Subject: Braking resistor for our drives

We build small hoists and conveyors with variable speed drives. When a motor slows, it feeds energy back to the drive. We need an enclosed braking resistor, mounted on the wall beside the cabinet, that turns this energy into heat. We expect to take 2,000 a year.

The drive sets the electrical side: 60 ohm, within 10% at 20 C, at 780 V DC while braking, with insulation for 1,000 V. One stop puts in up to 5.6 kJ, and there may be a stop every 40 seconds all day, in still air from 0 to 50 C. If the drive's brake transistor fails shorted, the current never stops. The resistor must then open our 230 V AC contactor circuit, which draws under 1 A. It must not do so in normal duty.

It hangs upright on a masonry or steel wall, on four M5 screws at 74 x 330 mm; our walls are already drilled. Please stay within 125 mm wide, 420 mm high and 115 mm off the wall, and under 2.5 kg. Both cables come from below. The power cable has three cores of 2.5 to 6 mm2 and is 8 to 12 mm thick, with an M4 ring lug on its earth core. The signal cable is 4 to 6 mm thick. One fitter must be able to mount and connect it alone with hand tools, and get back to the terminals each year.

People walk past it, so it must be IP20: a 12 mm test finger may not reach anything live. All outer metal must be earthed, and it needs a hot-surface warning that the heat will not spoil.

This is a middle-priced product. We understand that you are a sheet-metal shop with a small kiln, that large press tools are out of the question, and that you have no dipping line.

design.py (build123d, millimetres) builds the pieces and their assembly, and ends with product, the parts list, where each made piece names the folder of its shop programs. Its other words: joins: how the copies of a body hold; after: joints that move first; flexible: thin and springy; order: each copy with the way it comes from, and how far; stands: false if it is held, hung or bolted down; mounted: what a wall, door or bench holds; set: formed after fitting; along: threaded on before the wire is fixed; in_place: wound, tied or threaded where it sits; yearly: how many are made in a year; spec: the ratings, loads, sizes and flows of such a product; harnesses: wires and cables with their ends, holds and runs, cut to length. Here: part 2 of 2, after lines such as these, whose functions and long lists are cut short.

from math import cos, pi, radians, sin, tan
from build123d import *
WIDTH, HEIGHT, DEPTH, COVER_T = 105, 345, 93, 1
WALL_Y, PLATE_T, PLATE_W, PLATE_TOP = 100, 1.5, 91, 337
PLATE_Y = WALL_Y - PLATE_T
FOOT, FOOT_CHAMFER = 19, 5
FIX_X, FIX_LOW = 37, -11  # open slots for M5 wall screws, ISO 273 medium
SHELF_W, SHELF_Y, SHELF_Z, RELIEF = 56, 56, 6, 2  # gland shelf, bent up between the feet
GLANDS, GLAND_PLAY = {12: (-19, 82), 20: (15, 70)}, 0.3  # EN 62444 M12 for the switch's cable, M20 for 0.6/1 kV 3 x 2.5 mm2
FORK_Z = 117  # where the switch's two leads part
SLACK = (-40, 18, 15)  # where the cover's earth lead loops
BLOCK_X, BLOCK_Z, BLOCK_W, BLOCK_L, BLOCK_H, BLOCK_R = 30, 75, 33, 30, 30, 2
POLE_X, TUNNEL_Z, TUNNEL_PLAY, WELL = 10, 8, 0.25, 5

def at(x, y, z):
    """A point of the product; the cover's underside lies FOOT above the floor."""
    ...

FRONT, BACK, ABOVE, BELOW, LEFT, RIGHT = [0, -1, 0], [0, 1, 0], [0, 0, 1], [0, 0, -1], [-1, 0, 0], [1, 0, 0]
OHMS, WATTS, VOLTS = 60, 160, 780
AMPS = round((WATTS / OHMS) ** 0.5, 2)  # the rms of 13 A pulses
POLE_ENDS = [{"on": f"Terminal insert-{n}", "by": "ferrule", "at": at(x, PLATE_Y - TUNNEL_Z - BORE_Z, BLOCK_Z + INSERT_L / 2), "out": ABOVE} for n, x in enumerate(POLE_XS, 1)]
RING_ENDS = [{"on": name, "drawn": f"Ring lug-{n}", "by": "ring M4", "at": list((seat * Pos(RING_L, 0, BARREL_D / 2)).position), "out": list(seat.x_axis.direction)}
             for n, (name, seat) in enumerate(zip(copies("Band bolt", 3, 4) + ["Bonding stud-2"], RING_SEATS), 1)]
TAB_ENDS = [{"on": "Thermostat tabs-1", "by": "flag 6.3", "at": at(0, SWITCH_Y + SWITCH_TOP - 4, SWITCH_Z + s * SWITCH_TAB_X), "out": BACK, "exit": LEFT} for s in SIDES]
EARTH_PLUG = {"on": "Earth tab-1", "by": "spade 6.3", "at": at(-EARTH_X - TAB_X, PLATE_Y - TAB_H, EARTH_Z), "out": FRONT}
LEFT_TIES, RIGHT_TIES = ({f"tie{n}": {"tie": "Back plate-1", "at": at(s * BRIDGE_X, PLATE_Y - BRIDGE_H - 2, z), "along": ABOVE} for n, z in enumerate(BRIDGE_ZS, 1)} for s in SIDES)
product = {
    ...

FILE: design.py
    "harnesses": [  # for the heat, ties are ETFE, and ferrules and receptacles have no plastic sleeves
        {"name": "Upper lead", "after": "Ring lug-2", "holds": RIGHT_TIES,
         "ends": {"pole": POLE_ENDS[3], "band": RING_ENDS[1]},
         "runs": [["pole", 60, "tie1", 45, "tie2", 45, "tie3", 90, "band"]],
         "wires": [["PA", "pole.1", "band.1", "1.5 mm2 black PTFE 1000 V", AMPS]]},
        {"name": "Lower lead", "after": "Ring lug-1",
         "ends": {"pole": POLE_ENDS[2], "band": RING_ENDS[0]},
         "runs": [["pole", 80, "band"]],
         "wires": [["PB", "pole.1", "band.1", "1.5 mm2 black PTFE 1000 V", AMPS]]},
        {"name": "Switch leads", "after": "Block screw-1", "holds": {**LEFT_TIES, "fork": {"at": at(-BLOCK_X, PLATE_Y - TUNNEL_Z, FORK_Z), "along": ABOVE}},
         "ends": {"pole1": POLE_ENDS[0], "pole2": POLE_ENDS[1], "tab1": TAB_ENDS[0], "tab2": TAB_ENDS[1]},
         "runs": [["pole1", 33, "fork", 30, "tie1", 45, "tie2", 45, "tie3", 50, "tab1"], ["pole2", 33, "fork"], ["tie3", 60, "tab2"]],
         "wires": [[f"T{n}", f"pole{n}.1", f"tab{n}.1", "0.75 mm2 white PTFE 1000 V", 1] for n in (1, 2)]},
        {"name": "Cover earth", "after": "Ring lug-3",  # it stays on the cover, and unplugs from the plate
         "ends": {"plate": EARTH_PLUG, "cover": RING_ENDS[2]},
         "runs": [["plate", 120, at(*SLACK), "cover"]],
         "wires": [["PE", "plate.1", "cover.1", "2.5 mm2 green-yellow PTFE"]]},
    ],
    "stands": False,
    "mounted": ["Back plate-1"],
    "spec": {"volts": VOLTS, "amps": AMPS, "hz": 0, "ohms": OHMS, "watts": WATTS, "watts_lost": WATTS, "cooling": "AN", "ip": "IP20",
             "ka": 5,  # cleared by the drive's fuses, as the resistor has none
             "hot": {"Resistor winding-1": 340},  # the mean at full load; a full pulse adds up to 380 K for a moment
             "celsius": [-25, 70],  # in store; it works from 0 to 50 on a masonry or steel wall
             "grams": 2150,
             "size": [WIDTH, WALL_Y, HEIGHT + FOOT],  # without the heads of screws and rivets
             "mates": [["Back plate-1", f"gland hole M{d}", at(*place, SHELF_Z), BELOW] for d, place in GLANDS.items()] + [["Earth stud-1", "M4"], ["Back plate-1", f"holes {2 * FIX_X}"]]},
}
